# Tractor-mounted drum mower

**Who and why**
- Small hay farms with tractors of about 30 kW. They cut between trees and on uneven meadows, and want a simple mower that one person can hitch, run and look after.

**What it must do**
- Cut at least 1.5 m in one pass, with no strip left standing.
- Lay the crop in a single swath between the tractor's wheels.
- Leave 35 to 55 mm of stubble and follow the ground.
- Run its knife tips at 75 m/s or more.
- Take 240 Nm continuously at the input.
- Let a knife give way to a stone and carry on. A blockage must not break the drive.
- Let one person change knives in the field with a hand tool carried on the mower, with no more than 150 N at the hand.

**Fits to**
- Three-point linkage, ISO 730 category 2N: lower pins 28 mm, span 683 mm, top pin 25.4 mm, mast 610 mm.
- PTO at 540 rpm, clockwise seen from behind. Input stub to ISO 500 type 1, six splines.
- Guarding of the PTO connection to ISO 4254-1, overlapping the shaft's guard by at least 50 mm.

**Limits**
- Overall width up to 1.85 m, knives swung out.
- Mass up to 380 kg.
- Carried raised over rough tracks, with jolts to twice its weight.
- Stored outdoors in rain, mud and crop juice. No oil on the crop.
- 1,000 working hours, about ten seasons, before the drive needs new bearings.

**Volume and shop**
- 400 a year.
- We are a farm-machinery works with fabrication, machining and painting. Foundries, forges, plastics moulders, heat treaters, gear cutters and the usual trade in standard parts are within reach.

## Design

## What the crop, the stones and the linkage load

I design the drive for 270 Nm, an eighth above the brief. At 540 rpm that is 270 × 56.5 = 15.3 kW. A knife weighs about 0.09 kg, so at 1,920 rpm it pulls on its pin with 0.09 × 201² × 0.38 m = 1.4 kN. On the road, twice the 342 kg weight puts 3,350 N on each lower pin, and I take 5,400 N at the top link.

## Two large drums whose knives overlap

Four small drums would also cover the width. At half the radius they would need 3,840 rpm for the same tip speed, which doubles the pull on each knife, and they need twice as many spindles and seals. Two drums at 800 mm centres, with tips at 428 mm radius, cut 800 + 2 × 428 = 1,656 mm. A PTO running clockwise, seen from behind, turns their fronts inward, so they pass the crop between them into one swath.

The knife circles overlap by 56 mm, so no strip is left, but the drums must stay in time. A belt to each drum would slip and let the knives meet. One geared shaft therefore drives both drums, with three knives on each, staggered by 60 degrees.

## A belt ahead of the gears

The step-up is 2 in the belts, then 20:15 twice in bevel gears: 3.56, or 1,920 rpm. Two bevel steps alone would each need a ratio of 1.89. With a 15-tooth pinion that means a 28-tooth wheel, 168 mm across at module 6, too large for a beam 143 mm deep. The belts also lift the input 204 mm above the gear shaft, over the lid, and they can slip ahead of the timing gears.

Belts on fixed centres go slack as they run in. I carry the upper shaft in a tube that rocks on a pin, pushed by a spring. The spring's rate is 93 N/mm, so 29 mm of compression gives 2.7 kN. Through levers of 110 and 78 mm that pulls the belts with 3.8 kN. If the centres grow by 5 mm, the spring loses about a quarter of its force, and the indicator sleeve shows it. The housing tips back 16 degrees for a belt change, and its base slides 15 mm either way.

## An oil-tight beam that is also the frame

A cast gear case with 8 mm walls would add about 10 kg to the channel alone, and arms and caps would have to be bolted to it. I fold the beam from 5 mm S235 and weld arms, caps and lid frame to it. Pads for the bearing blocks and the input housing are milled after welding, so the welds' distortion does not reach the bearings.

A single shaft in four bearings would be bent by any error between the beam's ends. I make it in three lengths, the middle one floating between two jaw couplings 500 mm apart. An offset of 0.5 mm then becomes 0.06 degrees at each coupling. Their metal jaws interlock, so with a spider lost the right drum can shift by up to 30 degrees, half the stagger, but does not run free.

The lid has thirty M8 bolts over a 0.5 mm gasket bedded in sealant. The rocker's base has its own four M12 bolts in blind bosses, so adjusting it opens no way into the oil.

## Knives that swing, and are freed by a lever

Each knife, 42CrMo4 at 50 HRC, turns freely on an 18 mm pin and is held out only by rotation. Bolted knives would mean six dirty nuts at every change. Instead the pin stands on a sprung leaf, hardened to 44 HRC, and its top enters a hole in the skirt. The pin enters by 6 mm and the knife is 3 mm thick, so the leaf must go down more than 9 mm; a forked lever pries it down 11. The lever is clamped to a stay. A worn pin comes off with the nut on its M12 tail.

The skirt is a 4 mm S355 cone, because it carries the push of leaf and knife near its rim.

## Saucers that roll with the ground

A saucer fixed to the drum would scour the turf at 1,920 rpm. Each one turns freely on two bearings at the spindle's foot, and rests on a replaceable 10 mm disc of 450 HB steel. Cutting height is trimmed by tilting the mower with the top link.

## Arms and mast

Two 70 × 70 × 5 mm box arms carry the lower pins. Counting the lift alone, 3,350 N × 405 mm gives about 56 MPa at the root. A 150 × 120 × 10 mm pad spreads each arm's load over the beam's wall. Mast legs of 60 × 15 mm flat bar meet at the top pin, and two stays tie them back to the lid.

## Making 400 a year

Most flat and all folded pieces are laser cut, which needs no dies; folded ones have an inside radius of at least their thickness, and holes clear of the bends. Skirts, saucers, caps and the PTO guard are spun over simple formers, so they have flat centres and round corners. Pulleys are sand-cast grey iron; hubs, spindle tubes and the input housing are ductile iron, with draft and machining stock. Shafts are turned from 42CrMo4 and ground on their seats. Gears are case-hardened 16MnCr5.

Bearings, seals, belts, keys, couplings, fasteners and the guarded PTO shaft with its overrunning clutch are bought. The clutch lets the drums coast when the tractor's PTO stops.

## From the beam outward

The beam is welded, machined and painted. The input unit goes in first, then the left, middle and right shaft lengths from above. Each spindle comes up from below as a unit, and shims set its mesh. Drums follow, timed by their keys, then saucers. After that come lid, rocker, tray, pulleys, belts, spring and cover, and last the rail, stays and PTO shaft.

## Check against the brief

- **Cutting width:** met, 1,656 mm.
- **Overall width:** met, 1,751 mm over the rail, which stands outside the knives' 1,656 mm.
- **Mass:** met, 342 kg and about 5 kg of oil against 380 kg; the changes named below must fit in the other 33 kg.
- **Tip speed:** met, 201 rad/s × 0.428 m = 86 m/s.
- **Stubble:** missed narrowly. Tips stand at 46 mm at rest, but I estimate 55.5 mm at speed as knives and skirts lift. One degree of forward tilt, about the wear discs' front edges, brings the front to about 50 mm but the drums' sides to 57 mm. The new skirts and leaves must therefore set the tips 3 mm lower.
- **Following the ground:** to be tested on uneven meadows.
- **Single swath:** to be tested in crop.
- **Torque:** to be tested. At 270 Nm the tight strands pull 3.6 times as hard as the slack ones; belt ratings need proving.
- **Stones:** to be tested. A knife can swing back more than 90 degrees, but the blows on its pin are unproven.
- **Blockage:** missed on paper. The belts cannot pass more than 3.8 kN × 0.125 m = 475 Nm, but with the right drum blocked that could bring 178 Nm to couplings rated at 160, and the left drum's momentum adds to it: at an estimated 1.7 kg m², 1.7 × 201 × 20/15 = 456 Nm if it stops in one second, and more if sooner. How fast a blocked drum stops must be measured, and couplings, keys and gears sized for both together, which may cost a deeper beam.
- **Knife change:** to be tested. Wing screws clamp the lever to its stay, since hexagon heads would need a 10 mm spanner, which the mower does not carry. The force at the hand is an estimated 135 N.
- **Hitch sizes:** met for pins, span, mast height and top yoke. ISO 730 allows the yoke 86 mm outside at most, so its gap is 86 − 2 × 15 = 56 mm; a gap of 77 mm would make it 107 mm wide. A 40 mm sleeve on the top pin fills that gap, so the pin's bolt must be undone and the sleeve taken off before the top link goes in. That takes two 38 mm spanners, which the mower lacks, so easy hitching by one person is missed: a plain pin with a spring cotter must replace bolt and sleeve. Tractors with category 1 links cannot take the mower.
- **Jolts:** to be tested. The beam's wall at the arms is the worst place, at an estimated 140 MPa.
- **PTO stub:** met. The splines run 76 mm at full depth, as in ISO 500. They are cut with a 6 mm cutter, whose flutes take 76 + 3 = 79 mm of the 80 mm stub; the round ends of 10 mm flutes would need 76 + 5 = 81 mm.
- **PTO guard:** 53 mm of overlap with the shaft in line; to be tested at working angles. The 25 mm hole for the yoke's screw lies about 103 mm from the yoke, where ISO 13857 asks for 120 mm, so it needs a plug.
- **Oil and weather:** to be tested. The lid's sealant must be renewed whenever the lid comes off.
- **Life:** to be tested. I estimate 1,200 hours for the shortest-lived bearing, beside the small pulley.

Two weak spots lie outside the targets. At speed the knives pass an estimated 4 mm under the other drum's skirt. The skirts must shrink from 776 mm to under 2 × (800 − 428) = 744, and the leaves' noses, which reach 382 mm from the axis, be cut back to stay beneath them. The rims must be checked for strength, and the lever for freeing the knives from a rim nearer the pin. The rail's sides stand 1,730 mm apart between centres and clear the knives' reach by 26 mm each; at 1,590 mm they would lie 22 mm inside it. But the rail ends just ahead of the drums' axes and leaves the front open, and there is no curtain, so the guarding does not meet ISO 4254-12. The rail must run outside the knives all round and carry a curtain. How it passes the draw arms and the PTO shaft, and how the curtain lets the swath out, has to be worked out, within the 49 mm a side that the width limit still leaves.

The drive sized for a blockage, the smaller skirts with their leaves, the closed rail and its curtain, the guard's plug and the plain top pin are not in the model below yet. Rail, curtain, skirts and plug come before any mower is run in crop, and the drive and top pin before release.

design.py (build123d, millimetres) builds the pieces and their assembly, and ends with product, the parts list, where each made piece names the folder of its shop programs. Its other words: bodies: what moves as one, the first standing still; joins: how the copies of a body hold; joints: a tree, each at 0 in the pose drawn; after: joints that move first; holds_by: the pair that keeps a setting, or hand, or load; flexible: thin and springy; stops: copies that meet at the end of a range; couples: gears, screws, belts and cables; springs: their two ends; order: each copy with the way it comes from, and how far; show: about six seconds of the product at work; comes_out: pulls right out; slack: loose by nature, but captive; yearly: how many are made in a year; spec: the ratings, loads, sizes and flows of such a product. Part 1 of 3:

FILE: design.py
"""Tractor-mounted twin drum mower, 1.65 m cut. The tractor stands at +y."""
from math import acos, asin, atan, atan2, cos, degrees, hypot, pi, radians, sin, tan

from build123d import *


# Standard parts and fits
SMALL_BORE, SMALL_OUT, SMALL_W = 30, 62, 16  # bearing 6206
PULLEY_OUT, PULLEY_W = 72, 19  # bearing 6306, which takes the belts' pull beside the small pulley
HUB_BORE, SAUCER_OUT, SAUCER_W = 35, 72, 17  # bearing 6207
LARGE_BORE, LARGE_OUT, LARGE_W = 40, 80, 18  # bearing 6208
K6, H7, SLIP = 0.01, 0.01, 0.1  # inner rings are tight on ground seats; standing outer rings and spigots slide in
M7 = -0.01  # a saucer turns under the ground's blows, so its outer rings are tight
FOOT_SEAT = HUB_BORE - 0.02  # g6: drum hub and saucer bearings slide onto the mounted drum shaft, where no press reaches, and its tail nut clamps them
SMALL_SEAT, PULLEY_SEAT, SAUCER_SEAT, LARGE_SEAT = SMALL_OUT + H7, PULLEY_OUT + H7, SAUCER_OUT + M7, LARGE_OUT + H7
END_FLOAT = 0.2  # one outer ring of each bearing pair stands so far off its shoulder
SMALL_SHOULDER, SAUCER_SHOULDER, LARGE_SHOULDER = 54, 64, 68  # housing bores behind the outer rings
SMALL_COLLAR, SAUCER_COLLAR, LARGE_COLLAR = 38, 45, 48  # shafts and spacers behind the inner rings
SEAL_W, SEAL_GRIP, RELIEF, RELIEF_RAMP = 8, 0.2, 0.2, 2  # shafts are relieved between their seats
KEYS = {SMALL_BORE: (8, 7, 4), HUB_BORE: (10, 8, 5)}  # DIN 6885 A: width, height, depth in the shaft
SMALL_KEY, LARGE_KEY, SMALL_PULLEY_KEY, LARGE_PULLEY_KEY = 28, 40, 56, 80  # lengths
KEY_ROOM, KEY_PLAY = 3.3, 0.08  # DIN 6885 depth and D10 width in the hub
STUD_D, STUD_PITCH, STUD_L, WASHER_T = 20, 1.5, 28, 3  # M20x1.5 shaft ends
TAIL_D, TAIL_L, TAIL_WASHER = 30, 16, 2.5  # M30x1.5 at the foot of each drum shaft
M12_WASHER = (24, 13, 2.5)  # ISO 7089
M8_LOCK, M12_LOCK = (16, 8.2, 1.4), (24, 12.4, 1.6)  # NF E 25-511 Z serrated lock washers, pressed flat, under the bolts with a short grip
CENTRE_DEPTH = 5  # 60 degree centres in shafts and pins
CLEAR = {8: 9, 10: 11, 12: 13.5, 16: 17}  # ISO 273 clearance holes

# Gear beam and lid
DRUM_X, INPUT_X, AXIS_Z, UPPER_Z = 400, -625, 520, 724
BEAM_Z, BEAM_W, BEAM_T, BEAM_END = 448, 170, 5, 553
NOSE_R, NOSE_END = 66, -595  # round the input wheel
FLOOR_Z, BEAM_TOP = BEAM_Z + BEAM_T, AXIS_Z + NOSE_R + BEAM_T
FRAME_X, FRAME_W, FRAME_T, WINDOW_X, WINDOW_W = (-605, 570), 190, 8, (-578, 548), 132
GASKET_T = 0.5  # hard fibre jointing keeps the bolts tight; it is bedded on both faces in oil-proof silicone sealant, which fills the frame's waves
LID_T, LID_W, LID_LIP = 4, 206, 22
LID_Z = BEAM_TOP + FRAME_T + GASKET_T
LID_TOP = LID_Z + LID_T
LID_FIRST, LID_LAST, LID_ROW = -585, 540, 74
LID_PITCH = 87.5  # of the lid's bolts, from one stay pad to the other
PAD_T, PAD_W, STAY_PAD_X, STAY_PAD_L = 12, 176, 467.5, 90  # feet of the stays, bolted through the lid into the frame
BASE_X, BASE_W, BASE_ROW = (-120, 185), 126, 40  # the rocker's base, as thick as they, lies between the rows of lid bolts
BASE_BOLT, BLIND_D, BLIND_L, BLIND_THREAD = 12, 30, 35, 22  # its own bolts go into blind bosses, welded tight under the lid
RAIL_BOLTS, LID_BOLTS, PAD_BOLTS = ([(x, s * LID_ROW) for x in row for s in (-1, 1)] for row in ((LID_FIRST, LID_LAST), [k * LID_PITCH for k in range(-4, 5)], (-30, 30)))
BASE_BOLTS = [(x, s * BASE_ROW) for x in (-85, 150) for s in (-1, 1)]
STAY_BOLTS = [(s * STAY_PAD_X + x, y) for s in (-1, 1) for x, y in PAD_BOLTS]
LID_HOLES = RAIL_BOLTS + LID_BOLTS + STAY_BOLTS
PAD_TOP = LID_TOP + PAD_T
BRACE_W, BRACE_T, BRACE_L, BRACE_LEAN, BRACE_X = 45, 5, 92, 30, 95
PLUG_D, PLUG_HOLE, BOSS_D, BOSS_L = 20, 21, 30, 16  # M20x1.5 plugs in welded sockets
VENT_AT, DRAIN_AT, LEVEL_AT = (-200, 40), (0, 45), (120, FLOOR_Z + 40)  # 5.5 litres of 80W-90 gear oil stand 30 deep, up to the level plug

# Straight bevel gears, each measured from its cone's apex
MODULE, WHEEL_TEETH, PINION_TEETH, FACE_W, BACKLASH, GEAR_HUB = 6, 20, 15, 20, 0.4, 50
WHEEL_TOE, WHEEL_BACK, PINION_TOE, PINION_BACK = 40, 74, 50, 84
CONE = MODULE * hypot(WHEEL_TEETH, PINION_TEETH) / 2
SHIM_T, SHIM_D, PINION_SHIM_D = 1, 42, 50  # each mesh is set by the shims behind its gears, from 0.5 to 1.5 thick
WHEEL, PINION = (WHEEL_TEETH, PINION_TEETH, WHEEL_TOE, WHEEL_BACK - SHIM_T), (PINION_TEETH, WHEEL_TEETH, PINION_TOE, PINION_BACK - SHIM_T)
GEAR_RATIO = WHEEL_TEETH / PINION_TEETH

# Main shaft and its bearing blocks
BLOCK_X, BLOCK_W, BLOCK_T, BLOCK_TOP, BLOCK_BOLT_Y, BLOCK_THREAD = 85, 110, 25, 42, 42, 28
BLOCK_PAD_L, BLOCK_PAD_W, BLOCK_PAD_T = 116, 35, 8  # pads, dowel holes and spindle seats are machined after welding
DOWEL_D, DOWEL_L, DOWEL_Y, DOWEL_IN = 10, 30, 22, 15  # the bearing tube's flange shuts the dowels in
COUPLING_D, COUPLING_L, COUPLING_GAP, SPIDER_W, JAWS, JAW_ROOT = 65, 90, 20, 15, 4, 20  # flexible jaw couplings, size 28
COUPLING_X = 250  # each end of the main shaft runs in its own two bearings; its middle floats between two couplings
NIB_D, COUPLING_FLOAT = 6, 1  # nibs on the spider keep it between the hubs, with so much end play
COUPLING_KEY = (COUPLING_L + COUPLING_GAP) / 4  # from a coupling's middle to that of each key
GRUB_AT, GRUB_L = 15, 12  # an M8 set screw in each hub bears on its key
BLOCK_SEAT, BLOCK_Z = WHEEL_BACK + SMALL_W - BLOCK_X, FLOOR_Z + BLOCK_PAD_T
DRUM_BOLTS, DOWELS = ([(a * BLOCK_X, b * y) for a in (-1, 1) for b in (-1, 1)] for y in (BLOCK_BOLT_Y, DOWEL_Y))
MAIN_INNER, MAIN_OUTER = DRUM_X - WHEEL_BACK - SMALL_W + END_FLOAT, DRUM_X + WHEEL_BACK + SMALL_W
SPACER_PLAY, WHEEL_SPACER, PINION_SPACER = 0.2, WHEEL_BACK + WHEEL_TOE - SHIM_T - END_FLOAT, -MAIN_OUTER - INPUT_X - PINION_BACK

# Belt drive, measured from the beam's middle toward the cover
LARGE_PITCH_D, SMALL_PITCH_D, BELTS, BELT_STEP, RIM_FROM, RIM_W, HUB_END = 250, 125, 3, 19, 215, 63, 260
BELT_PITCH_W, BELT_OVER, BELT_H, GROOVE_UNDER, GROOVE_ANGLE = 14, 3.5, 13, 14, {LARGE_PITCH_D: 38, SMALL_PITCH_D: 34}  # ISO 4183 section SPB
BELT_PLACES = [RIM_FROM + RIM_W / 2 + (k - 1) * BELT_STEP for k in range(BELTS)]
PULLEY_HUB, PULLEY_RIM, PULLEY_WEB, WEB_AT, PULLEY_RECESS, PULLEY_NECK = 64, 200, 12, 240, 70, 45
CENTRES, BELT_SLOPE = hypot(INPUT_X, UPPER_Z - AXIS_Z), degrees(atan2(UPPER_Z - AXIS_Z, -INPUT_X))
HOUSING_END, HOUSING_D, HOUSING_BARREL, HOUSING_FLANGE, HOUSING_FLANGE_T, HOUSING_BOLT_R = 205, 80, 82, 118, 12, 50
HOUSING_PAD_D, HOUSING_PAD_T = 124, 10  # faced, bored and tapped after welding
HOUSING_FACE, INPUT_OUTER = BEAM_W / 2 + HOUSING_PAD_T, HOUSING_END - SEAL_W - 1
SEAL_GAP = 0.5  # the input seal is pressed in so near the pulley's bearing, and shuts its outer ring in
HOUSING_BOLTS = [p.position for p in PolarLocations(HOUSING_BOLT_R, 4, 45)]

# Upper shaft, rocker and tensioner
ROCKER_D, ROCKER_WALL, ROCKER_BACK, ROCKER_FRONT, CHEEK_Y, PLATE_T = 100, 15, 175, 170, 55, 10
STUB_D, STUB_FROM, STUB_END, SPLINES, SPLINE_W, SPLINE_ROOT, SPLINE_L, FLUTE_W = 34.85, 176, 256, 6, 8.55, 12.5, 76, 6  # ISO 500 type 1 PTO
SPLINE_PLAY = 0.2  # in the yoke's grooves; it comes off the shaft
LOCK_Y, LOCK_R, LOCK_GROOVE = STUB_END - 38, 6.8, 29.4  # ISO 500 locking groove
CLIP_GROOVE, CLIP_W = 37.5, 1.85  # DIN 471 40
ROCKER_SEATS = [(-1, -ROCKER_BACK, LARGE_W + END_FLOAT), (1, ROCKER_FRONT, LARGE_W)]
LUG_H, LUG_R, LUG_FOOT, LUG_PLAY, PIVOT_D = 26, 20, 60, 1, 16
PIVOT_Z = PAD_TOP + LUG_H
SLACKEN, TAKE_UP, CHEEK_FOOT, CHEEK_R = 16, 8, 18, 15  # the rocker tips 16 degrees to free the belts and 8 to follow their stretch
SPRING_X, SPRING_WIRE, SPRING_D, SPRING_L, SPRING_FREE, SPRING_COILS, INDICATOR_GAP = 110, 8, 48, 95, 124, 7, 3
BASE_SLIDE = 15  # the base is set this far either way in its slots; with the rocker, the centres go from 31 under to 30 over a new belt's
SPRING_Z, TAB_W, SLEEVE_D, SLEEVE_HEAD, SLEEVE_HEAD_T, ROD_D, ROD_L = PIVOT_Z + 20, 70, 28, 50, 5, 16, 220
NUT_Z = SPRING_Z + SPRING_L + SLEEVE_HEAD_T
GUARD_Y, GUARD_T, GUARD_R, GUARD_L, GUARD_BOLT_R, RING_D, RING_T = 115, 1.5, 140, 255, 97, 220, 8  # ISO 4254-1: it overlaps the PTO shaft's guard by more than 50
GUARD_DROP = 30  # it sits below the stub, so that the parked shaft can hang
GUARD_LINE = [(ROCKER_D / 2 + GUARD_DROP + 2, -GUARD_T / 2), (120, -GUARD_T / 2), (GUARD_R, 50), (GUARD_R, GUARD_L)]
GUARD_BEND, ACCESS_D, YOKE_SCREW_Z = 12, 25, LOCK_GROOVE / 2 + 6.2
ACCESS_AT = (GUARD_DROP - YOKE_SCREW_Z, -GUARD_R - 2, LOCK_Y - GUARD_Y - GUARD_T)
JOINT_Y, JOINT_R, PTO_DROOP, PTO_YAW, PTO_L = 310, 45, 54, 9, 755

# Belt cover, measured along the belts from the upper shaft
COVER_R, COVER_SMALL_R, COVER_T, COVER_FACE_T, COVER_Y, COVER_BAND = 153, 126, 1.5, 2.5, 293, 52  # the face is thicker than its band, against shaking
COVER_AHEAD = 12  # the large end lies beyond the shaft, to leave the pulley room as the belts stretch
BACK_Y, BACK_T, BACK_BAND, BACK_INSET, POST_D, POST_THREAD = 208, 2, 42, 3, 16, 18
COVER_SCREWS = [(-205, 55), (-470, 0), (-235, -75)]
BACK_SCREWS = [(-570, -25), (-410, -50), (-190, -126)]  # their heads stand clear of the belts' runs
TRAY_STAY_AT, TRAY_STAY_L, TRAY_STAY_W, TRAY_STAY_T, TRAY_STAY_TAB, TRAY_STAY_BEND = (-180, 70), 255, 30, 8, 45, 12  # a strap from the beam keeps the tray from rocking on its row of posts
TRAY_STAY_OUT, BACK_HOLES = BACK_Y - BEAM_W / 2 - TRAY_STAY_T, [*BACK_SCREWS, TRAY_STAY_AT]
TRAY_STAY_LINE = [(-TRAY_STAY_W / 2, 0), (TRAY_STAY_TAB, 0), (TRAY_STAY_L - TRAY_STAY_TAB, TRAY_STAY_OUT), (TRAY_STAY_L, TRAY_STAY_OUT)]
MASK_L, MASK_W, MASK_T, MASK_GAP = 250, 130, 3, 3  # a plate on the rocker masks the back plate's slot wherever it is set, and lets the pivot pin pass below
ROCKER_END, ROCKER_MOUTH = BACK_Y - MASK_GAP, LARGE_OUT + 1  # the tube runs on past its bearing as a sleeve over the pulley's hub

# Guard rail
RAIL_D, RAIL_WALL, RAIL_R, RAIL_X, RAIL_BACK, RAIL_FRONT = 21.3, 3.6, 45, 865, -475, 60
BRACKET_T, ARM_W, STRUT_W = 10, 40, 32
RAIL_Z = LID_TOP + BRACKET_T / 2

# Three-point hitch, ISO 730 category 2N
HITCH_Y, HITCH_SPAN, MAST_H, HITCH_PIN, TOP_PIN, TOP_PIN_Z, CROSS_Z = 500, 683, 610, 28, 25.4, 1105, 1010
HITCH_Z = TOP_PIN_Z - MAST_H
CLIP_WIRE, CLIP_HOLE, PIN_HEAD, PIN_NOSE = 4, 4.2, 7, 15
HITCH_PLAY, PIVOT_PLAY = 3, 0.5  # end play of the pins between head and cotter
ARM_BOX, ARM_WALL, ARM_Z, ARM_SLOPE = 70, 5, 527, 17
ARM_PAD_L, ARM_PAD_H = 150, 120  # a doubler under each arm, welded all round, leads its load into the beam's floor and top frame
ARM_ROOT = BEAM_W / 2 + PLATE_T
LEG_W, LEG_T, LEG_BEND, LEG_TOP, LEG_KNEE, LEG_FOOT, LEG_LEAN, CLEVIS_GAP = 60, 15, 25, 1137, 940, 345, 41, 56
LEG_OUT = (HITCH_SPAN + ARM_BOX - CLEVIS_GAP) / 2
LEG_LINE = [(0, 0), (LEG_TOP - LEG_KNEE, 0), (LEG_TOP - LEG_KNEE + LEG_OUT / tan(radians(LEG_LEAN)), LEG_OUT), (LEG_TOP - LEG_FOOT, LEG_OUT)]
LEG_HOLES = [(LEG_TOP - TOP_PIN_Z, 26), (LEG_TOP - CROSS_Z, CLEAR[16]), (LEG_TOP - HITCH_Z, HITCH_PIN + 1)]
EAR_T, EAR_TOP, ARM_RUN = 12, 560, HITCH_Y + LEG_W / 2 - ARM_ROOT
STAY_W, STAY_T, STAY_BEND, STAY_LOW_TAB, STAY_TOP_TAB = 30, 15, 22, 65, 110
STAY_X = STAY_PAD_X - STAY_T / 2
STAY_L, STAY_SLOPE = hypot(HITCH_Y, CROSS_Z - PIVOT_Z), degrees(atan2(CROSS_Z - PIVOT_Z, HITCH_Y))
STAY_IN = STAY_X - (CLEVIS_GAP - STAY_T) / 2
STAY_LINE = [(-STAY_W / 2, 0), (STAY_LOW_TAB, 0), (STAY_L - STAY_TOP_TAB, STAY_IN), (STAY_L + STAY_W / 2, STAY_IN)]
TOP_SLEEVE, STAY_SPACER = (40, 26, CLEVIS_GAP), (25, CLEAR[16], CLEVIS_GAP - 2 * STAY_T)
LEVER_D, LEVER_L, LEVER_TOE, LEVER_BEND, LEVER_R, LEVER_FLAT, LEVER_KNEE, LEVER_TURN = 14, 410, 60, 40, 40, 25, 190, -45
FORK_L, FORK_W, FORK_SLOT, FORK_T = 45, 78, 50, 5  # the prongs pass a knife on both sides and reach its pin
FORK_SEAT = Pos(LEVER_R, 0, 0) * Rot(0, -LEVER_BEND, 0) * Pos(-LEVER_R - 0.2 * LEVER_D, 0, -LEVER_TOE)
CLAMP_W, CLAMP_H, CLAMP_T, CLAMP_EYE, CLAMP_PLACES = 36, 46, 12, 26, (215, 326)
TIE_AT, TIE_R, WALLET = (225, 282.8, 836.6), 23, (135, 3, 210)

# Drums
HUB_Z, HUB_TOP, HUB_NECK, HUB_FLANGE, HUB_FLANGE_T, HUB_BOLT_R = 110, 165, 50, 150, 16, 60
SKIRT_D, SKIRT_T, SKIRT_Z, SKIRT_FLAT, SKIRT_SLOPE, SKIRT_BEND = 776, 4, 127, 240, 21, 60
SKIRT_HOLE = HUB_FLANGE + 0.1  # milled: it centres the drum in the welding jig and on the hub's flange
SKIRT_LINE = [(SKIRT_HOLE / 2, -SKIRT_T / 2), (SKIRT_FLAT, -SKIRT_T / 2), (SKIRT_D / 2, (SKIRT_D / 2 - SKIRT_FLAT) * tan(radians(SKIRT_SLOPE)) - SKIRT_T / 2)]
KNIVES, PIN_ALONG, OPEN_HOLE, PIN_BOSS, PIN_BOSS_T, PAIR_X, FREE_PAIR_X, PAIR_Y = 3, 118, 22, 30, 3, 202, 188, 32
HELD_PAIRS, FREE_PAIRS = ([(Rot(0, 0, 360 / KNIVES * k) * Pos(x, s * PAIR_Y)).position for k in range(KNIVES) for s in (-1, 1)] for x in (PAIR_X, -FREE_PAIR_X))
HUB_BOLTS = [p.position for a in (-20, 20) for p in PolarLocations(HUB_BOLT_R, KNIVES, a)]  # all bolt patterns repeat with the knives, so no way of bolting up alters the timing
KNIFE_LEAD = 30  # a knife's angle from the hub's keyway: meshed with the main shaft's keys up and the drum keys facing each other, the knives are 60 degrees apart
WEIGHT, WEIGHT_PLACES = (15, 20, 3), (110, 140)  # a weight in each of two planes; the balancing machine gives their sizes and angles for grade G16
DRAINS = [p.position for p in PolarLocations(134, KNIVES, 60)]
SHELL_D, SHELL_T, SHELL_TOP, RIB_W, RIB_T = 290, 2, 405, 30, 5
SHELL_H = SHELL_TOP - SKIRT_Z - SKIRT_T
COLLAR_LINE, COLLAR_BEND = [(120, -SHELL_T / 2), (169, -SHELL_T / 2), (169, 32)], 12
CAP_T, CAP_BEND = 3, 9
SPIGOT_D, CORD, GLAND_W = 100, 4, 5.5  # an O-ring lies round the spigot in the cap's hole
CAP_LINE = [(SPIGOT_D / 2 + GLAND_W, -CAP_T / 2), (196, -CAP_T / 2), (196, 18)]
DISC_D, DISC_T = 456, 6
TUBE_Z, TUBE_D, TUBE_FLANGE, TUBE_FLANGE_T, TUBE_GRIP = HUB_TOP - 12, 96, 220, 14, 60
TUBE_FACE, UPPER_SEAT = BEAM_Z - CAP_T, AXIS_Z - PINION_BACK - LARGE_W
WEAR_D, WEAR_T, SAUCER_T, SAUCER_BEND, SAUCER_HUB, LOWER_SEAT, SUNK_R, SAUCER_DRAIN = 200, 10, 5, 150, 90, 50, 11.7, 12
SAUCER_BOLTS, SAUCER_DRAINS = ([p.position for p in PolarLocations(r, 4, a)] for r, a in ((80, 45), (108, 0)))
SAUCER_LINE = [(35, -SAUCER_T / 2), (125, -SAUCER_T / 2), (270, 13), (315, 29)]
SAUCER_Z, SAUCER_TOP, SAUCER_SPACER, TAIL_Z = WEAR_T + SAUCER_T, HUB_Z + SEAL_W + 1, HUB_Z - SAUCER_W - LOWER_SEAT, LOWER_SEAT - SAUCER_W

# Knives, pins and holders
KNIFE_L, KNIFE_W, KNIFE_T, KNIFE_HEEL, KNIFE_BEVEL, KNIFE_FOLD = 105, 47, 3, 19, 35, 105
PIN_D, PIN_GAP, PIN_END, PIN_TOP, PIN_TAIL = 18, 8, 12, 6, 20  # a worn pin comes off with the lock nut on its M12 tail
PIN_SOCKET, PIN_SOCKET_L, PIN_PILOT_L = 6, 6, 7  # a hexagon key holds it against the nut
HOLDER_T, HOLDER_BEND, HOLDER_ROOT, HOLDER_W, HOLDER_TIP_R = 4, 12, 180, 100, 38  # the nose is wider than the knife, for the lever's fork
PIN_SEAT = Pos(SKIRT_FLAT - SKIRT_T / 2 * tan(radians(SKIRT_SLOPE / 2)), 0, SKIRT_Z) * Rot(0, SKIRT_SLOPE, 0) * Pos(PIN_ALONG, 0, 0)
KNIFE_SEAT = PIN_SEAT * Pos(0, 0, -PIN_GAP)
HOLDER_Z, HOLDER_EYE = SKIRT_Z - DISC_T - HOLDER_T / 2, (KNIFE_SEAT * Pos(0, 0, -HOLDER_T / 2)).position
HOLDER_REACH = (HOLDER_Z - HOLDER_EYE.Z) / sin(radians(SKIRT_SLOPE))
HOLDER_KNEE = HOLDER_EYE.X - HOLDER_REACH * cos(radians(SKIRT_SLOPE))

# Shafts: where each begins, (diameter, end) of its steps, its keys as (seat, middle, length) and its reliefs as (seat, from, to)
INPUT_SHAFT = (WHEEL_TOE - STUD_L, [(STUD_D, WHEEL_TOE + 1), (SMALL_BORE + K6, WHEEL_BACK + SMALL_W), (SMALL_COLLAR, INPUT_OUTER - PULLEY_W), (SMALL_BORE + K6, HUB_END - 1), (STUD_D, HUB_END + STUD_L)],
               [(SMALL_BORE, WHEEL_BACK - 16, SMALL_KEY), (SMALL_BORE, (INPUT_OUTER + HUB_END) / 2, SMALL_PULLEY_KEY)], [])
END_STEPS = [(SMALL_BORE + K6, -MAIN_INNER), (SMALL_COLLAR, -COUPLING_X - COUPLING_L / 2), (SMALL_BORE + K6, -COUPLING_X - COUPLING_GAP / 2)]
END_KEYS = [(SMALL_BORE, 16 - DRUM_X - WHEEL_BACK, SMALL_KEY), (SMALL_BORE, -COUPLING_X - COUPLING_KEY, SMALL_KEY)]
END_RELIEF = (SMALL_BORE, 4 - DRUM_X - WHEEL_TOE, -MAIN_INNER - SMALL_W - 4)
LEFT_SHAFT = (INPUT_X + PINION_TOE - STUD_L, [(STUD_D, INPUT_X + PINION_TOE + 1), *END_STEPS], [(SMALL_BORE, INPUT_X + PINION_BACK - 16, SMALL_KEY), *END_KEYS],
              [(SMALL_BORE, INPUT_X + PINION_BACK + 4, -MAIN_OUTER - 4), END_RELIEF])

RIGHT_SHAFT = (-MAIN_OUTER - STUD_L, [(STUD_D, 1 - MAIN_OUTER), *END_STEPS], END_KEYS, [END_RELIEF])
MIDDLE_SHAFT = (COUPLING_GAP / 2 - COUPLING_X, [(SMALL_BORE + K6, COUPLING_L / 2 - COUPLING_X), (SMALL_COLLAR, COUPLING_X - COUPLING_L / 2), (SMALL_BORE + K6, COUPLING_X - COUPLING_GAP / 2)],
                [(SMALL_BORE, s * (COUPLING_X - COUPLING_KEY), SMALL_KEY) for s in (-1, 1)], [])
DRUM_SHAFT = (TAIL_Z - TAIL_L, [(TAIL_D, TAIL_Z + 1), (FOOT_SEAT, HUB_TOP + 1), (LARGE_BORE + K6, HUB_TOP + LARGE_W), (LARGE_COLLAR, UPPER_SEAT),
                                (LARGE_BORE + K6, UPPER_SEAT + LARGE_W - 1), (SMALL_BORE + K6, AXIS_Z - PINION_TOE - 1), (STUD_D, AXIS_Z - PINION_TOE + STUD_L)],
              [(HUB_BORE, HUB_TOP - 28, LARGE_KEY), (SMALL_BORE, AXIS_Z - PINION_BACK + 16, SMALL_KEY)], [])
UPPER_SHAFT = (-HUB_END - STUD_L - 1, [(STUD_D, 1 - HUB_END), (HUB_BORE + K6, 1 - ROCKER_BACK), (LARGE_BORE + K6, LARGE_W - ROCKER_BACK), (LARGE_COLLAR, ROCKER_FRONT - LARGE_W), (LARGE_BORE + K6, STUB_FROM), (STUB_D, STUB_END)],
               [(HUB_BORE, (1 - ROCKER_BACK - HUB_END) / 2, LARGE_PULLEY_KEY)], [])

UP, DOWN, LEFT, RIGHT, FORE, AFT = Vector(0, 0, 1), Vector(0, 0, -1), Vector(-1, 0, 0), Vector(1, 0, 0), Vector(0, 1, 0), Vector(0, -1, 0)
ON_FLOOR = (Align.CENTER, Align.CENTER, Align.MIN)


# Sketches that several pieces share

def section(points, rounded=(), radius=0):
    """Half section through the axis, as (radius, z)."""
    with BuildSketch(Plane.XZ) as sketch:
        Polygon(*points, align=None)
        if rounded:
            fillet([v for v in sketch.vertices() if any(hypot(v.X - r, v.Y - z) < 0.01 for r, z in rounded)], radius)
    return sketch.sketch


def bent(line, thickness, radius, plane=Plane.XZ):
    """Section of a sheet about its middle line, with an inside radius at each corner."""
    with BuildSketch(plane) as sketch:
        with BuildLine():
            FilletPolyline(*line, radius=radius + thickness / 2)
        trace(line_width=thickness)
    return sketch.sketch


def teardrop(large, small, ahead=0):
    """Outline round two circles on the line of the pulleys' centres."""
    lean = Vector(-1, 0).rotate(Axis.Z, -degrees(acos((large - small) / (CENTRES + ahead))))
    a, b = lean * large + Vector(ahead, 0), lean * small - Vector(CENTRES, 0)
    with BuildSketch() as sketch:
        with BuildLine():
            ThreePointArc(a, (ahead + large, 0), (a.X, -a.Y))
            Line((a.X, -a.Y), (b.X, -b.Y))
            ThreePointArc((b.X, -b.Y), (-CENTRES - small, 0), b)
            Line(b, a)
        make_face()
    return sketch.sketch


def drilled(points, d):
    with BuildSketch() as sketch:
        with Locations(*points):
            Circle(d / 2)
    return sketch.sketch


def centre_hole(z, way):
    return section([(0, z), (CENTRE_DEPTH * tan(radians(30)), z), (0, z - way * CENTRE_DEPTH)])


def keyway(bore):
    with BuildSketch() as sketch:
        Rectangle(bore / 2 + KEY_ROOM, KEYS[bore][0] + KEY_PLAY, align=(Align.MIN, Align.CENTER))
    return sketch.sketch


def frame_outline():
    with BuildSketch() as sketch:
        with Locations((sum(FRAME_X) / 2, 0)):
            RectangleRounded(FRAME_X[1] - FRAME_X[0], FRAME_W, 5)
        with Locations((sum(WINDOW_X) / 2, 0)):
            RectangleRounded(WINDOW_X[1] - WINDOW_X[0], WINDOW_W, 10, mode=Mode.SUBTRACT)
    return sketch.sketch


# Gear beam

BEAM_LINE = [(s * (BEAM_W - BEAM_T) / 2, z) for s, z in ((-1, BEAM_TOP), (-1, BEAM_Z + BEAM_T / 2), (1, BEAM_Z + BEAM_T / 2), (1, BEAM_TOP))]
HOOD_LINE = [(INPUT_X - NOSE_R - BEAM_T / 2, BEAM_Z), (INPUT_X - NOSE_R - BEAM_T / 2, BEAM_TOP - BEAM_T / 2), (NOSE_END, BEAM_TOP - BEAM_T / 2)]
LID_LINE = [(s * (LID_W - LID_T) / 2, z) for s, z in ((-1, LID_T - LID_LIP), (-1, LID_T / 2), (1, LID_T / 2), (1, LID_T - LID_LIP))]


def beam_side():
    with BuildSketch() as sketch:
        Polygon((INPUT_X - NOSE_R, BEAM_Z), (BEAM_END, BEAM_Z), (BEAM_END, BEAM_TOP), (NOSE_END, BEAM_TOP), (NOSE_END, AXIS_Z + NOSE_R), (INPUT_X - NOSE_R, AXIS_Z + NOSE_R), align=None)
        fillet(sketch.vertices().group_by(Axis.X)[0].sort_by(Axis.Y)[-1], NOSE_R)
    return sketch.sketch


def input_holes():
    with BuildSketch() as sketch:
        with Locations((INPUT_X, AXIS_Z)):
            Circle(HOUSING_D / 2 + 0.5)
            add(drilled(HOUSING_BOLTS, CLEAR[10]))
    return sketch.sketch


def floor_holes(spigot=SPIGOT_D, dowel=DOWEL_D):
    with BuildSketch() as sketch:
        with Locations((-DRUM_X, 0), (DRUM_X, 0)):
            Circle(spigot / 2)
            add(drilled(DRUM_BOLTS, CLEAR[12]))
            add(drilled(DOWELS, dowel))
        add(drilled([DRAIN_AT], PLUG_HOLE))
    return sketch.sketch


def make_beam():
    with BuildPart() as part:
        extrude(bent(BEAM_LINE, BEAM_T, BEAM_T, Plane.YZ), 2 * DRUM_X, both=True)
        extrude(Plane.XZ * beam_side(), BEAM_W, both=True, mode=Mode.INTERSECT)
        extrude(Plane.XZ * input_holes(), BEAM_W, AFT, mode=Mode.SUBTRACT)
        extrude(Plane.XZ * drilled([LEVEL_AT], PLUG_HOLE), BEAM_W, FORE, mode=Mode.SUBTRACT)
        extrude(floor_holes(), FLOOR_Z, mode=Mode.SUBTRACT)
    return part.part


def make_block_pad():
    with BuildPart() as part:
        with BuildSketch():
            RectangleRounded(BLOCK_PAD_L, BLOCK_PAD_W, 5)
        extrude(amount=BLOCK_PAD_T)
        for y, d in ((BLOCK_BOLT_Y, CLEAR[12]), (DOWEL_Y, DOWEL_D)):
            with Locations((-y, 0), (y, 0)):
                Hole(d / 2)
    return part.part


def make_housing_pad():
    with BuildPart() as part:
        add(make_sleeve(HOUSING_PAD_D, HOUSING_D, HOUSING_PAD_T))
        with Locations(*HOUSING_BOLTS):
            Hole(5)
    return part.part


def make_hood():
    with BuildPart() as part:
        extrude(bent(HOOD_LINE, BEAM_T, NOSE_R), BEAM_W / 2, both=True)
    return part.part


def make_end_plate():
    with BuildPart() as part:
        with BuildSketch() as sketch:
            Rectangle(BEAM_W, BEAM_TOP - BEAM_Z, align=(Align.CENTER, Align.MIN))
            fillet(sketch.vertices().group_by(Axis.Y)[0], 2 * BEAM_T)
        extrude(amount=BEAM_T)
    return part.part


def make_top_frame():
    with BuildPart() as part:
        extrude(frame_outline(), FRAME_T)
        with Locations(*LID_HOLES):
            Hole(4)
    return part.part


def make_gasket():
    with BuildPart() as part:
        extrude(frame_outline(), GASKET_T)
        with Locations(*LID_HOLES):
            Hole(CLEAR[8] / 2)
    return part.part


def make_lid():
    with BuildPart() as part:
        extrude(bent(LID_LINE, LID_T, LID_T, Plane.YZ.offset(FRAME_X[0])), FRAME_X[1] - FRAME_X[0], RIGHT)
        with Locations(*LID_HOLES):
            Hole(CLEAR[8] / 2)
        with Locations(*BASE_BOLTS):
            Hole(CLEAR[BASE_BOLT] / 2)
        with Locations(VENT_AT):
            Hole(PLUG_HOLE / 2)
    return part.part


def make_drum_cap():
    with BuildPart() as part:
        revolve(bent(CAP_LINE, CAP_T, CAP_BEND), Axis.Z)
        with Locations(*DRUM_BOLTS, *DOWELS):
            Hole(CLEAR[12] / 2)
    return part.part


def make_cap_brace():
    foot, top = (BRACE_T / 2 * tan(radians(a)) for a in (BRACE_LEAN, 90 - BRACE_LEAN))
    with BuildPart() as part:
        extrude(section([(-BRACE_T / 2, -foot), (BRACE_T / 2, foot), (BRACE_T / 2, BRACE_L - top), (-BRACE_T / 2, BRACE_L + top)]), BRACE_W / 2, both=True)
    return part.part


# Hitch

def make_arm_pad():
    with BuildPart() as part:
        with BuildSketch():
            RectangleRounded(ARM_PAD_L, ARM_PAD_H, 10)
        extrude(amount=PLATE_T)
    return part.part


def make_draw_arm():
    with BuildPart() as part:
        with BuildSketch(Plane.YZ):
            RectangleRounded(ARM_BOX, ARM_BOX, 2 * ARM_WALL)
            offset(amount=-ARM_WALL, mode=Mode.SUBTRACT)
        extrude(amount=2 * ARM_RUN, both=True)
        with Locations(Rot(0, -ARM_SLOPE, 0)):
            Box(ARM_RUN, ARM_RUN, ARM_RUN, align=(Align.MIN, Align.CENTER, Align.CENTER), mode=Mode.INTERSECT)
    return part.part


def make_mast_leg():
    with BuildPart() as part:
        extrude(bent(LEG_LINE, LEG_T, LEG_BEND), LEG_W / 2, both=True)
        ends = part.edges().filter_by(Axis.Z).group_by(Axis.X)
        fillet(ends[0] + ends[-1], LEG_W / 4)
        for x, d in LEG_HOLES:
            with Locations((x, 0)):
                Hole(d / 2)
    return part.part


def make_hitch_ear():
    with BuildPart() as part:
        with BuildSketch():
            with Locations(((EAR_TOP + LEG_FOOT) / 2 - HITCH_Z, 0)):
                RectangleRounded(EAR_TOP - LEG_FOOT, LEG_W, LEG_W / 4)
            Circle(LEG_HOLES[-1][1] / 2, mode=Mode.SUBTRACT)
        extrude(amount=EAR_T)
    return part.part


def pin_outline(d, grip):
    r, head, end = d / 2 - 0.1, d / 2 + 5, grip + PIN_NOSE
    return [(0, end), (r - 2, end), (r, end - 2), (r, 0), (head, 0), (head, -PIN_HEAD), (0, -PIN_HEAD)]


def make_pin(d, grip):
    with BuildPart() as part:
        revolve(section(pin_outline(d, grip)) - centre_hole(grip + PIN_NOSE, 1), Axis.Z)
        with Locations(Plane((d, 0, grip + CLIP_WIRE / 2), z_dir=RIGHT)):
            Hole(CLIP_HOLE / 2)
    return part.part


HITCH_GRIP, PIVOT_GRIP = LEG_T + ARM_BOX + EAR_T + HITCH_PLAY, 2 * (CHEEK_Y + PLATE_T) + PIVOT_PLAY


def make_hitch_pin():
    return make_pin(HITCH_PIN, HITCH_GRIP)


def make_pivot_pin():
    return make_pin(PIVOT_D, PIVOT_GRIP)


def make_stay():
    with BuildPart() as part:
        extrude(bent(STAY_LINE, STAY_T, STAY_BEND), STAY_W, both=True)
        with BuildSketch():
            SlotCenterPoint((STAY_L / 2, 0), (0, 0), STAY_W)
            add(drilled([(0, 0), (STAY_L, 0)], CLEAR[16]), mode=Mode.SUBTRACT)
        extrude(amount=STAY_L, both=True, mode=Mode.INTERSECT)
    return part.part


def make_lug(bore=CLEAR[16]):
    with BuildPart() as part:
        with BuildSketch():
            with BuildLine():
                Polyline((LUG_R, 0), (LUG_FOOT / 2, -LUG_H), (-LUG_FOOT / 2, -LUG_H), (-LUG_R, 0))
                ThreePointArc((-LUG_R, 0), (0, LUG_R), (LUG_R, 0))
            make_face()
            Circle(bore / 2, mode=Mode.SUBTRACT)
        extrude(amount=PLATE_T)
    return part.part


def make_pivot_lug():  # welded on its inner face and ends, so that the cheek's heel finds a clean base
    return make_lug(PIVOT_D)


def make_stay_pad():
    with BuildPart() as part:
        with BuildSketch():
            RectangleRounded(STAY_PAD_L, PAD_W, 8)
        extrude(amount=PAD_T)
        with Locations(*PAD_BOLTS):
            Hole(CLEAR[8] / 2)
    return part.part


def make_sleeve(outside, bore, length):
    with BuildPart() as part:
        Cylinder(outside / 2, length, align=ON_FLOOR)
        Hole(bore / 2)
    return part.part


def make_top_sleeve():
    return make_sleeve(*TOP_SLEEVE)


def make_stay_spacer():
    return make_sleeve(*STAY_SPACER)


def make_knife_lever():
    with BuildPart() as part:
        with BuildLine(Plane.XZ):
            shank = Line((0, LEVER_L), (0, 0))
            knee = JernArc(shank @ 1, shank % 1, LEVER_R, LEVER_BEND)
            neck = Line(knee @ 1, knee @ 1 + knee % 1 * (LEVER_TOE - LEVER_FLAT - 1.2 * LEVER_D))
        with BuildSketch(Plane.XY.offset(LEVER_L)):
            Circle(LEVER_D / 2)
        sweep()
        toe = Plane(part.faces().sort_by(Axis.Z).filter_by(GeomType.PLANE)[0].center(), FORE, DOWN.rotate(Axis.Y, -LEVER_BEND))
        with BuildSketch(toe):
            Circle(LEVER_D / 2)
        with BuildSketch(toe.offset(1.2 * LEVER_D)) as blade:
            Rectangle(1.96 * LEVER_D, 0.4 * LEVER_D)
        loft()
        extrude(blade.sketch, LEVER_FLAT)
    return part.part


def make_lever_fork():
    with BuildPart() as part:
        with BuildSketch() as sketch:
            Polygon((-LEVER_FLAT, -20), (-5, -FORK_W / 2), (FORK_L, -FORK_W / 2), (FORK_L, FORK_W / 2), (-5, FORK_W / 2), (-LEVER_FLAT, 20), align=None)
            with Locations((FORK_L, 0)):
                RectangleRounded(2 * FORK_L, FORK_SLOT, 8, mode=Mode.SUBTRACT)
            fillet(sketch.vertices().group_by(Axis.X)[-1], 3)
        extrude(amount=FORK_T)
    return part.part


def make_lever_clamp():
    with BuildPart() as part:
        with BuildSketch() as sketch:
            Rectangle(CLAMP_H, CLAMP_W, align=(Align.MIN, Align.CENTER))
            fillet(sketch.vertices().group_by(Axis.X)[-1], 8)
            add(drilled([(CLAMP_EYE + 0.5, 0)], LEVER_D + 1), mode=Mode.SUBTRACT)
        extrude(amount=CLAMP_T)
        with Locations(Plane((CLAMP_H, 0, CLAMP_T / 2), z_dir=RIGHT)):
            Hole(3, CLAMP_H - CLAMP_EYE)
    return part.part


# Guard rail and belt cover

def make_rail():
    with BuildPart() as part:
        with BuildLine():
            FilletPolyline((-RAIL_X, RAIL_FRONT), (-RAIL_X, RAIL_BACK), (RAIL_X, RAIL_BACK), (RAIL_X, RAIL_FRONT), radius=RAIL_R)
        with BuildSketch(Plane((-RAIL_X, RAIL_FRONT), z_dir=AFT)):
            Circle(RAIL_D / 2)
            Circle(RAIL_D / 2 - RAIL_WALL, mode=Mode.SUBTRACT)
        sweep()
    return part.part


def make_rail_bracket(x, back, struts):
    with BuildPart() as part:
        with BuildSketch():
            with Locations((x, back)):
                Rectangle(ARM_W, LID_W / 2 - back, align=(Align.CENTER, Align.MIN))
            for a, b in struts:
                add(Face.make_rect((Vector(b) - Vector(a)).length + STRUT_W, STRUT_W, Plane((Vector(a) + Vector(b)) / 2 + (Vector(b) - Vector(a)).normalized() * STRUT_W / 2, Vector(b) - Vector(a), UP)))
            Rectangle(2 * RAIL_X - RAIL_D, -2 * RAIL_BACK, mode=Mode.INTERSECT)
            add(drilled([(x, -LID_ROW), (x, LID_ROW)], CLEAR[8]), mode=Mode.SUBTRACT)
        extrude(amount=BRACKET_T)
    return part.part


def make_right_bracket():
    return make_rail_bracket(LID_LAST, RAIL_BACK + RAIL_D / 2, [((LID_LAST, 88), (RAIL_X, -50))])


def make_left_bracket():
    return make_rail_bracket(LID_FIRST, -LID_W / 2, [((LID_FIRST, 20), (-RAIL_X, 20)), ((LID_FIRST, -LID_ROW), (-RAIL_X, -220))])


def cover_outline(inset):
    return teardrop(COVER_R - inset, COVER_SMALL_R - inset, COVER_AHEAD)


def make_cover_face():
    with BuildPart() as part:
        extrude(cover_outline(0), COVER_FACE_T, UP)
        with Locations(*COVER_SCREWS):
            Hole(CLEAR[8] / 2)
    return part.part


def make_band(inset, width):
    with BuildPart() as part:
        extrude(cover_outline(inset), width, UP)
        extrude(cover_outline(inset + COVER_T), width, UP, mode=Mode.SUBTRACT)
    return part.part


def make_cover_band():
    return make_band(0, COVER_BAND)


def make_back_band():
    return make_band(BACK_INSET, BACK_BAND)

def make_back_plate():
    with BuildPart() as part:
        extrude(cover_outline(BACK_INSET), BACK_T, UP)
        with BuildSketch(Plane(Rot(0, 0, -BELT_SLOPE))):  # the hub swings in this slot
            back, ahead = ((UPPER_Z - PIVOT_Z) * sin(radians(a)) + BASE_SLIDE for a in (SLACKEN, TAKE_UP))
            with Locations(((ahead - back) / 2, -1)):
                SlotCenterToCenter(back + ahead, PULLEY_HUB + 10)
        extrude(amount=BACK_T, mode=Mode.SUBTRACT)
        with Locations((-CENTRES, 0)):
            Hole(PULLEY_NECK / 2 + 5)
        with Locations(*BACK_HOLES):
            Hole(CLEAR[8] / 2)
    return part.part


def make_post(length):
    with BuildPart() as part:
        Cylinder(POST_D / 2, length, align=ON_FLOOR)
        with Locations((0, 0, length)):
            Hole(4, POST_THREAD)
    return part.part

def make_tray_post():
    return make_post(BACK_Y - BEAM_W / 2)


def make_tray_stay():
    with BuildPart() as part:
        extrude(bent(TRAY_STAY_LINE, TRAY_STAY_T, TRAY_STAY_BEND), TRAY_STAY_W / 2, both=True)
        ends = part.edges().filter_by(Axis.Z).group_by(Axis.X)
        fillet(ends[0] + ends[-1], TRAY_STAY_T)
        Hole(4)
    return part.part


def make_cover_post():
    return make_post(COVER_Y - BACK_Y - BACK_T)


# Rocker and tensioner

def make_rocker_tube():
    with BuildPart() as part:
        with BuildSketch(Plane.XY.offset(-ROCKER_END)):
            Circle(ROCKER_D / 2)
            Circle(ROCKER_D / 2 - ROCKER_WALL, mode=Mode.SUBTRACT)
        extrude(amount=ROCKER_END + ROCKER_FRONT)
        for way, end, depth in ROCKER_SEATS:
            with Locations(Plane((0, 0, end), z_dir=UP * way)):
                Hole(LARGE_SEAT / 2, depth)
        with Locations(Plane((0, 0, -ROCKER_END), z_dir=DOWN)):
            Hole(ROCKER_MOUTH / 2, ROCKER_END - ROCKER_BACK)
    return part.part


def make_slot_mask():
    with BuildPart() as part:
        with BuildSketch():
            SlotOverall(MASK_L, MASK_W)
        extrude(amount=MASK_T)
        Hole(ROCKER_D / 2 + 0.2)
    return part.part


def make_rocker_cheek():
    """Its heel meets the base when the belts are slack."""
    rise, tab, nose = UPPER_Z - PIVOT_Z, SPRING_Z - PIVOT_Z, SPRING_X + 45
    heel = CHEEK_R + (LUG_H - CHEEK_R - (CHEEK_FOOT - CHEEK_R) * cos(radians(SLACKEN))) / sin(radians(SLACKEN))
    with BuildPart() as part:
        with BuildSketch() as sketch:
            Polygon((-heel, 15), (-heel, -CHEEK_FOOT), (20, -CHEEK_FOOT), (nose, tab - 18), (nose, tab + 14), (45, rise + 68), (-68, rise + 68), (-68, rise - 20), align=None)
            fillet(sketch.vertices(), CHEEK_R)
            Circle(PIVOT_D / 2, mode=Mode.SUBTRACT)
            add(drilled([(0, rise)], ROCKER_D + 0.4), mode=Mode.SUBTRACT)
        extrude(amount=PLATE_T)
    return part.part


def make_spring_tab():
    with BuildPart() as part:
        with BuildSketch():
            Rectangle(TAB_W, 2 * CHEEK_Y)
            with Locations((5, 0)):
                SlotOverall(36, 20, mode=Mode.SUBTRACT)
        extrude(amount=PLATE_T)
    return part.part


def make_rocker_base():
    with BuildPart() as part:
        with BuildSketch():
            with Locations((sum(BASE_X) / 2, 0)):
                RectangleRounded(BASE_X[1] - BASE_X[0], BASE_W, 8)
            with Locations(*BASE_BOLTS):
                SlotCenterToCenter(2 * BASE_SLIDE, CLEAR[BASE_BOLT], mode=Mode.SUBTRACT)
        extrude(amount=PAD_T)
        with Locations((SPRING_X, 0)):
            Hole(ROD_D / 2)
    return part.part


def make_base_boss():
    with BuildPart() as part:
        Cylinder(BLIND_D / 2, BLIND_L, align=ON_FLOOR)
        with Locations((0, 0, BLIND_L)):
            Hole(BASE_BOLT / 2, BLIND_THREAD)
    return part.part


def make_spring():
    return make_sleeve(SPRING_D, SPRING_D - 2 * SPRING_WIRE, SPRING_L)


def indicator_outline():
    bore, r, head, top = CLEAR[16] / 2, SLEEVE_D / 2, SLEEVE_HEAD / 2, SPRING_L + SLEEVE_HEAD_T
    return [(bore, INDICATOR_GAP), (r, INDICATOR_GAP), (r, SPRING_L), (head, SPRING_L), (head, top), (bore, top)]


def make_indicator_sleeve():
    with BuildPart() as part:
        revolve(section(indicator_outline()), Axis.Z)
    return part.part


def make_guard_ring():
    with BuildPart() as part:
        Cylinder(RING_D / 2, RING_T, align=ON_FLOOR)
        with Locations((GUARD_DROP, 0)):
            Hole(ROCKER_D / 2 + 0.2)
        with PolarLocations(GUARD_BOLT_R, 4, 45):
            Hole(4)
    return part.part


def make_pto_guard():
    with BuildPart() as part:
        revolve(bent(GUARD_LINE, GUARD_T, GUARD_BEND), Axis.Z)
        with PolarLocations(GUARD_BOLT_R, 4, 45):
            Hole(CLEAR[8] / 2, 2 * GUARD_T)
        with Locations(Plane(ACCESS_AT, z_dir=AFT)):
            Hole(ACCESS_D / 2, 20)  # for the yoke's screw
    return part.part


# Shafts, gears and pulleys

def shaft_outline(start, steps):
    """From end to end, with a 1 mm chamfer on the outer edge of every step up or down."""
    points, sizes = [(0, start)], [0, *(d for d, _ in steps), 0]
    for k, (d, end) in enumerate(steps):
        points += [(d / 2 - 1, start), (d / 2, start + 1)] if d > sizes[k] else [(d / 2, start)]
        points += [(d / 2, end - 1), (d / 2 - 1, end)] if d > sizes[k + 2] else [(d / 2, end)]
        start = end
    return points + [(0, start)]


def key_seat(seat, z):
    return Plane((seat / 2 - KEYS[seat][2], 0, z), UP, RIGHT)


def relief_outline(seat, start, end):
    r = (seat + K6) / 2
    return [(r, start), (r - RELIEF, start + RELIEF_RAMP), (r - RELIEF, end - RELIEF_RAMP), (r, end)]


def make_shaft(start, steps, keys, reliefs):
    with BuildPart() as part:
        with BuildSketch(Plane.XZ):
            Polygon(*shaft_outline(start, steps), align=None)
            for relief in reliefs:
                Polygon(*relief_outline(*relief), align=None, mode=Mode.SUBTRACT)
        revolve(axis=Axis.Z)
        for z, way in ((start, -1), (steps[-1][1], 1)):
            revolve(centre_hole(z, way), Axis.Z, mode=Mode.SUBTRACT)
        for seat, z, length in keys:
            width, height, _ = KEYS[seat]
            with BuildSketch(key_seat(seat, z)):
                SlotOverall(length, width)
            extrude(amount=height, mode=Mode.SUBTRACT)
    return part.part


def make_input_shaft():
    return make_shaft(*INPUT_SHAFT)


def make_left_shaft():
    return make_shaft(*LEFT_SHAFT)


def make_right_shaft():
    return make_shaft(*RIGHT_SHAFT)


def make_middle_shaft():
    return make_shaft(*MIDDLE_SHAFT)


def make_drum_shaft():
    return make_shaft(*DRUM_SHAFT)


def make_upper_shaft():
    with BuildPart() as part:
        add(make_shaft(*UPPER_SHAFT))
        with Locations((0, 0, LOCK_Y)):
            Torus(LOCK_GROOVE / 2 + LOCK_R, LOCK_R, mode=Mode.SUBTRACT)
        revolve(section([(r, ROCKER_FRONT + z) for r, z in ((CLIP_GROOVE / 2, 0), (LARGE_BORE, 0), (LARGE_BORE, CLIP_W), (CLIP_GROOVE / 2, CLIP_W))]), Axis.Z, mode=Mode.SUBTRACT)
        with BuildSketch(Plane.YZ.offset(SPLINE_ROOT)):
            with Locations(*[(s * (SPLINE_W + FLUTE_W) / 2, STUB_END) for s in (-1, 1)]):
                SlotCenterToCenter(2 * SPLINE_L, FLUTE_W, rotation=90)
        flutes = extrude(amount=10, mode=Mode.PRIVATE)
        with PolarLocations(0, SPLINES):
            for flute in flutes.solids():
                add(flute, mode=Mode.SUBTRACT)
    return part.part


def make_wheel_spacer():
    return make_sleeve(SMALL_COLLAR, SMALL_BORE + SPACER_PLAY, WHEEL_SPACER)


def make_pinion_spacer():
    return make_sleeve(SMALL_COLLAR, SMALL_BORE + SPACER_PLAY, PINION_SPACER)


def make_saucer_spacer():
    return make_sleeve(SAUCER_COLLAR, HUB_BORE + SPACER_PLAY, SAUCER_SPACER)


def gear_outline(teeth, mate, toe, back):
    pitch, inner = atan2(teeth, mate), 1 - FACE_W / CONE
    heel = lambda h: (CONE * sin(pitch) + h * cos(pitch), CONE * cos(pitch) - h * sin(pitch))
    tip, rim, bore = heel(MODULE), heel(-10), SMALL_BORE / 2
    dish = (inner * CONE - toe * cos(pitch)) / sin(pitch)
    return [(bore, toe), (dish, toe), (inner * tip[0], inner * tip[1]), tip, rim, (GEAR_HUB / 2, rim[1]), (GEAR_HUB / 2, back), (bore, back)]


def tooth_gap(teeth, mate):
    """Section at the heel, square to the pitch cone: 20 degree spherical involutes and a round root."""
    pitch = atan2(teeth, mate)
    base, along = asin(sin(pitch) * cos(radians(20))), Vector(sin(pitch), 0, cos(pitch))
    involute = lambda a: acos(cos(a) / cos(base)) / sin(base) - acos(tan(base) / tan(a)) if a > base else 0
    plane, flank = Plane(along * CONE, AFT, along), []
    for height in (-5, -3, -1, 1.5, 4, 7):
        a = pitch + atan(height / CONE)
        half = (pi + BACKLASH / MODULE) / (2 * teeth) + involute(a) - involute(pitch)
        ray = Vector(sin(a) * cos(half), -sin(a) * sin(half), cos(a))
        flank.append(plane.to_local_coords(ray * (CONE / ray.dot(along))))
    with BuildSketch(plane) as sketch:
        with BuildLine():
            side = Spline(*flank)
            Polyline(flank[-1], (flank[-1].X, 1.5 * MODULE), (0, 1.5 * MODULE))
            mirror(about=Plane.YZ)
            TangentArc(flank[0], (-flank[0].X, flank[0].Y), tangent=-(side % 0))
        make_face()
    return sketch.sketch.face()


def make_gear(teeth, mate, toe, back):  # straight teeth milled with a ball cutter
    gap = Solid.make_loft([scale(tooth_gap(teeth, mate), f, about=(0, 0, 0)).wire() for f in (0.6, 1.1)], ruled=True)
    with BuildPart() as part:
        revolve(section(gear_outline(teeth, mate, toe, back)), Axis.Z)
        with PolarLocations(0, teeth, 180 / teeth):
            add(gap, mode=Mode.SUBTRACT)
        extrude(keyway(SMALL_BORE), back, mode=Mode.SUBTRACT)
    return part.part


def make_bevel_wheel():
    return make_gear(*WHEEL)


def make_bevel_pinion():
    return make_gear(*PINION)


def vee(pitch_d, z, under):
    """The SPB section about its pitch line."""
    half = lambda h: BELT_PITCH_W / 2 + h * tan(radians(GROOVE_ANGLE[pitch_d] / 2))
    return [(pitch_d / 2 + h, z + s * half(h)) for h, s in ((BELT_OVER, -1), (-under, -1), (-under, 1), (BELT_OVER, 1))]


def large_pulley_outline():
    bore, hub, rim, out = HUB_BORE / 2, PULLEY_HUB / 2, PULLEY_RIM / 2, LARGE_PITCH_D / 2 + BELT_OVER
    low, high = WEB_AT - PULLEY_WEB / 2, WEB_AT + PULLEY_WEB / 2
    return [(bore, ROCKER_BACK), (LARGE_COLLAR / 2 + 1, ROCKER_BACK), (hub, ROCKER_BACK + 3), (hub + 2, low), (rim - 1, low), (rim, RIM_FROM), (out, RIM_FROM),
            (out, RIM_FROM + RIM_W), (rim, RIM_FROM + RIM_W), (rim - 1, high), (hub + 0.5, high), (hub, HUB_END), (bore, HUB_END)]


def small_pulley_outline(track=PULLEY_NECK):
    bore, neck, out, recess = SMALL_BORE / 2, track / 2, SMALL_PITCH_D / 2 + BELT_OVER, PULLEY_RECESS / 2
    return [(bore, INPUT_OUTER), (neck - 1, INPUT_OUTER), (neck, INPUT_OUTER + 1), (neck, RIM_FROM), (out, RIM_FROM), (out, RIM_FROM + RIM_W), (recess, RIM_FROM + RIM_W), (recess, HUB_END), (bore, HUB_END)]


def make_pulley(blank, pitch_d, bore):
    with BuildPart() as part:
        revolve(blank, Axis.Z)
        for z in BELT_PLACES:
            revolve(section(vee(pitch_d, z, GROOVE_UNDER)), Axis.Z, mode=Mode.SUBTRACT)
        extrude(keyway(bore), HUB_END, mode=Mode.SUBTRACT)
    return part.part


def make_large_pulley():
    points = large_pulley_outline()
    return make_pulley(section(points, points[3:5] + points[9:11], 3), LARGE_PITCH_D, HUB_BORE)


def make_small_pulley():
    return make_pulley(section(small_pulley_outline()), SMALL_PITCH_D, SMALL_BORE)


# Housings and hubs

def input_housing_outline():
    seat, shoulder, r, face = SMALL_SEAT / 2, SMALL_SHOULDER / 2, (HOUSING_D - SLIP) / 2, HOUSING_FACE
    barrel, mouth, floor = HOUSING_BARREL / 2, PULLEY_SEAT / 2, INPUT_OUTER - PULLEY_W - END_FLOAT
    return [(seat, WHEEL_BACK), (r, WHEEL_BACK), (r, face), (HOUSING_FLANGE / 2, face), (HOUSING_FLANGE / 2, face + HOUSING_FLANGE_T), (barrel, face + HOUSING_FLANGE_T), (barrel, HOUSING_END),
            (mouth, HOUSING_END), (mouth, floor), (shoulder, floor), (shoulder, WHEEL_BACK + SMALL_W), (seat, WHEEL_BACK + SMALL_W)]
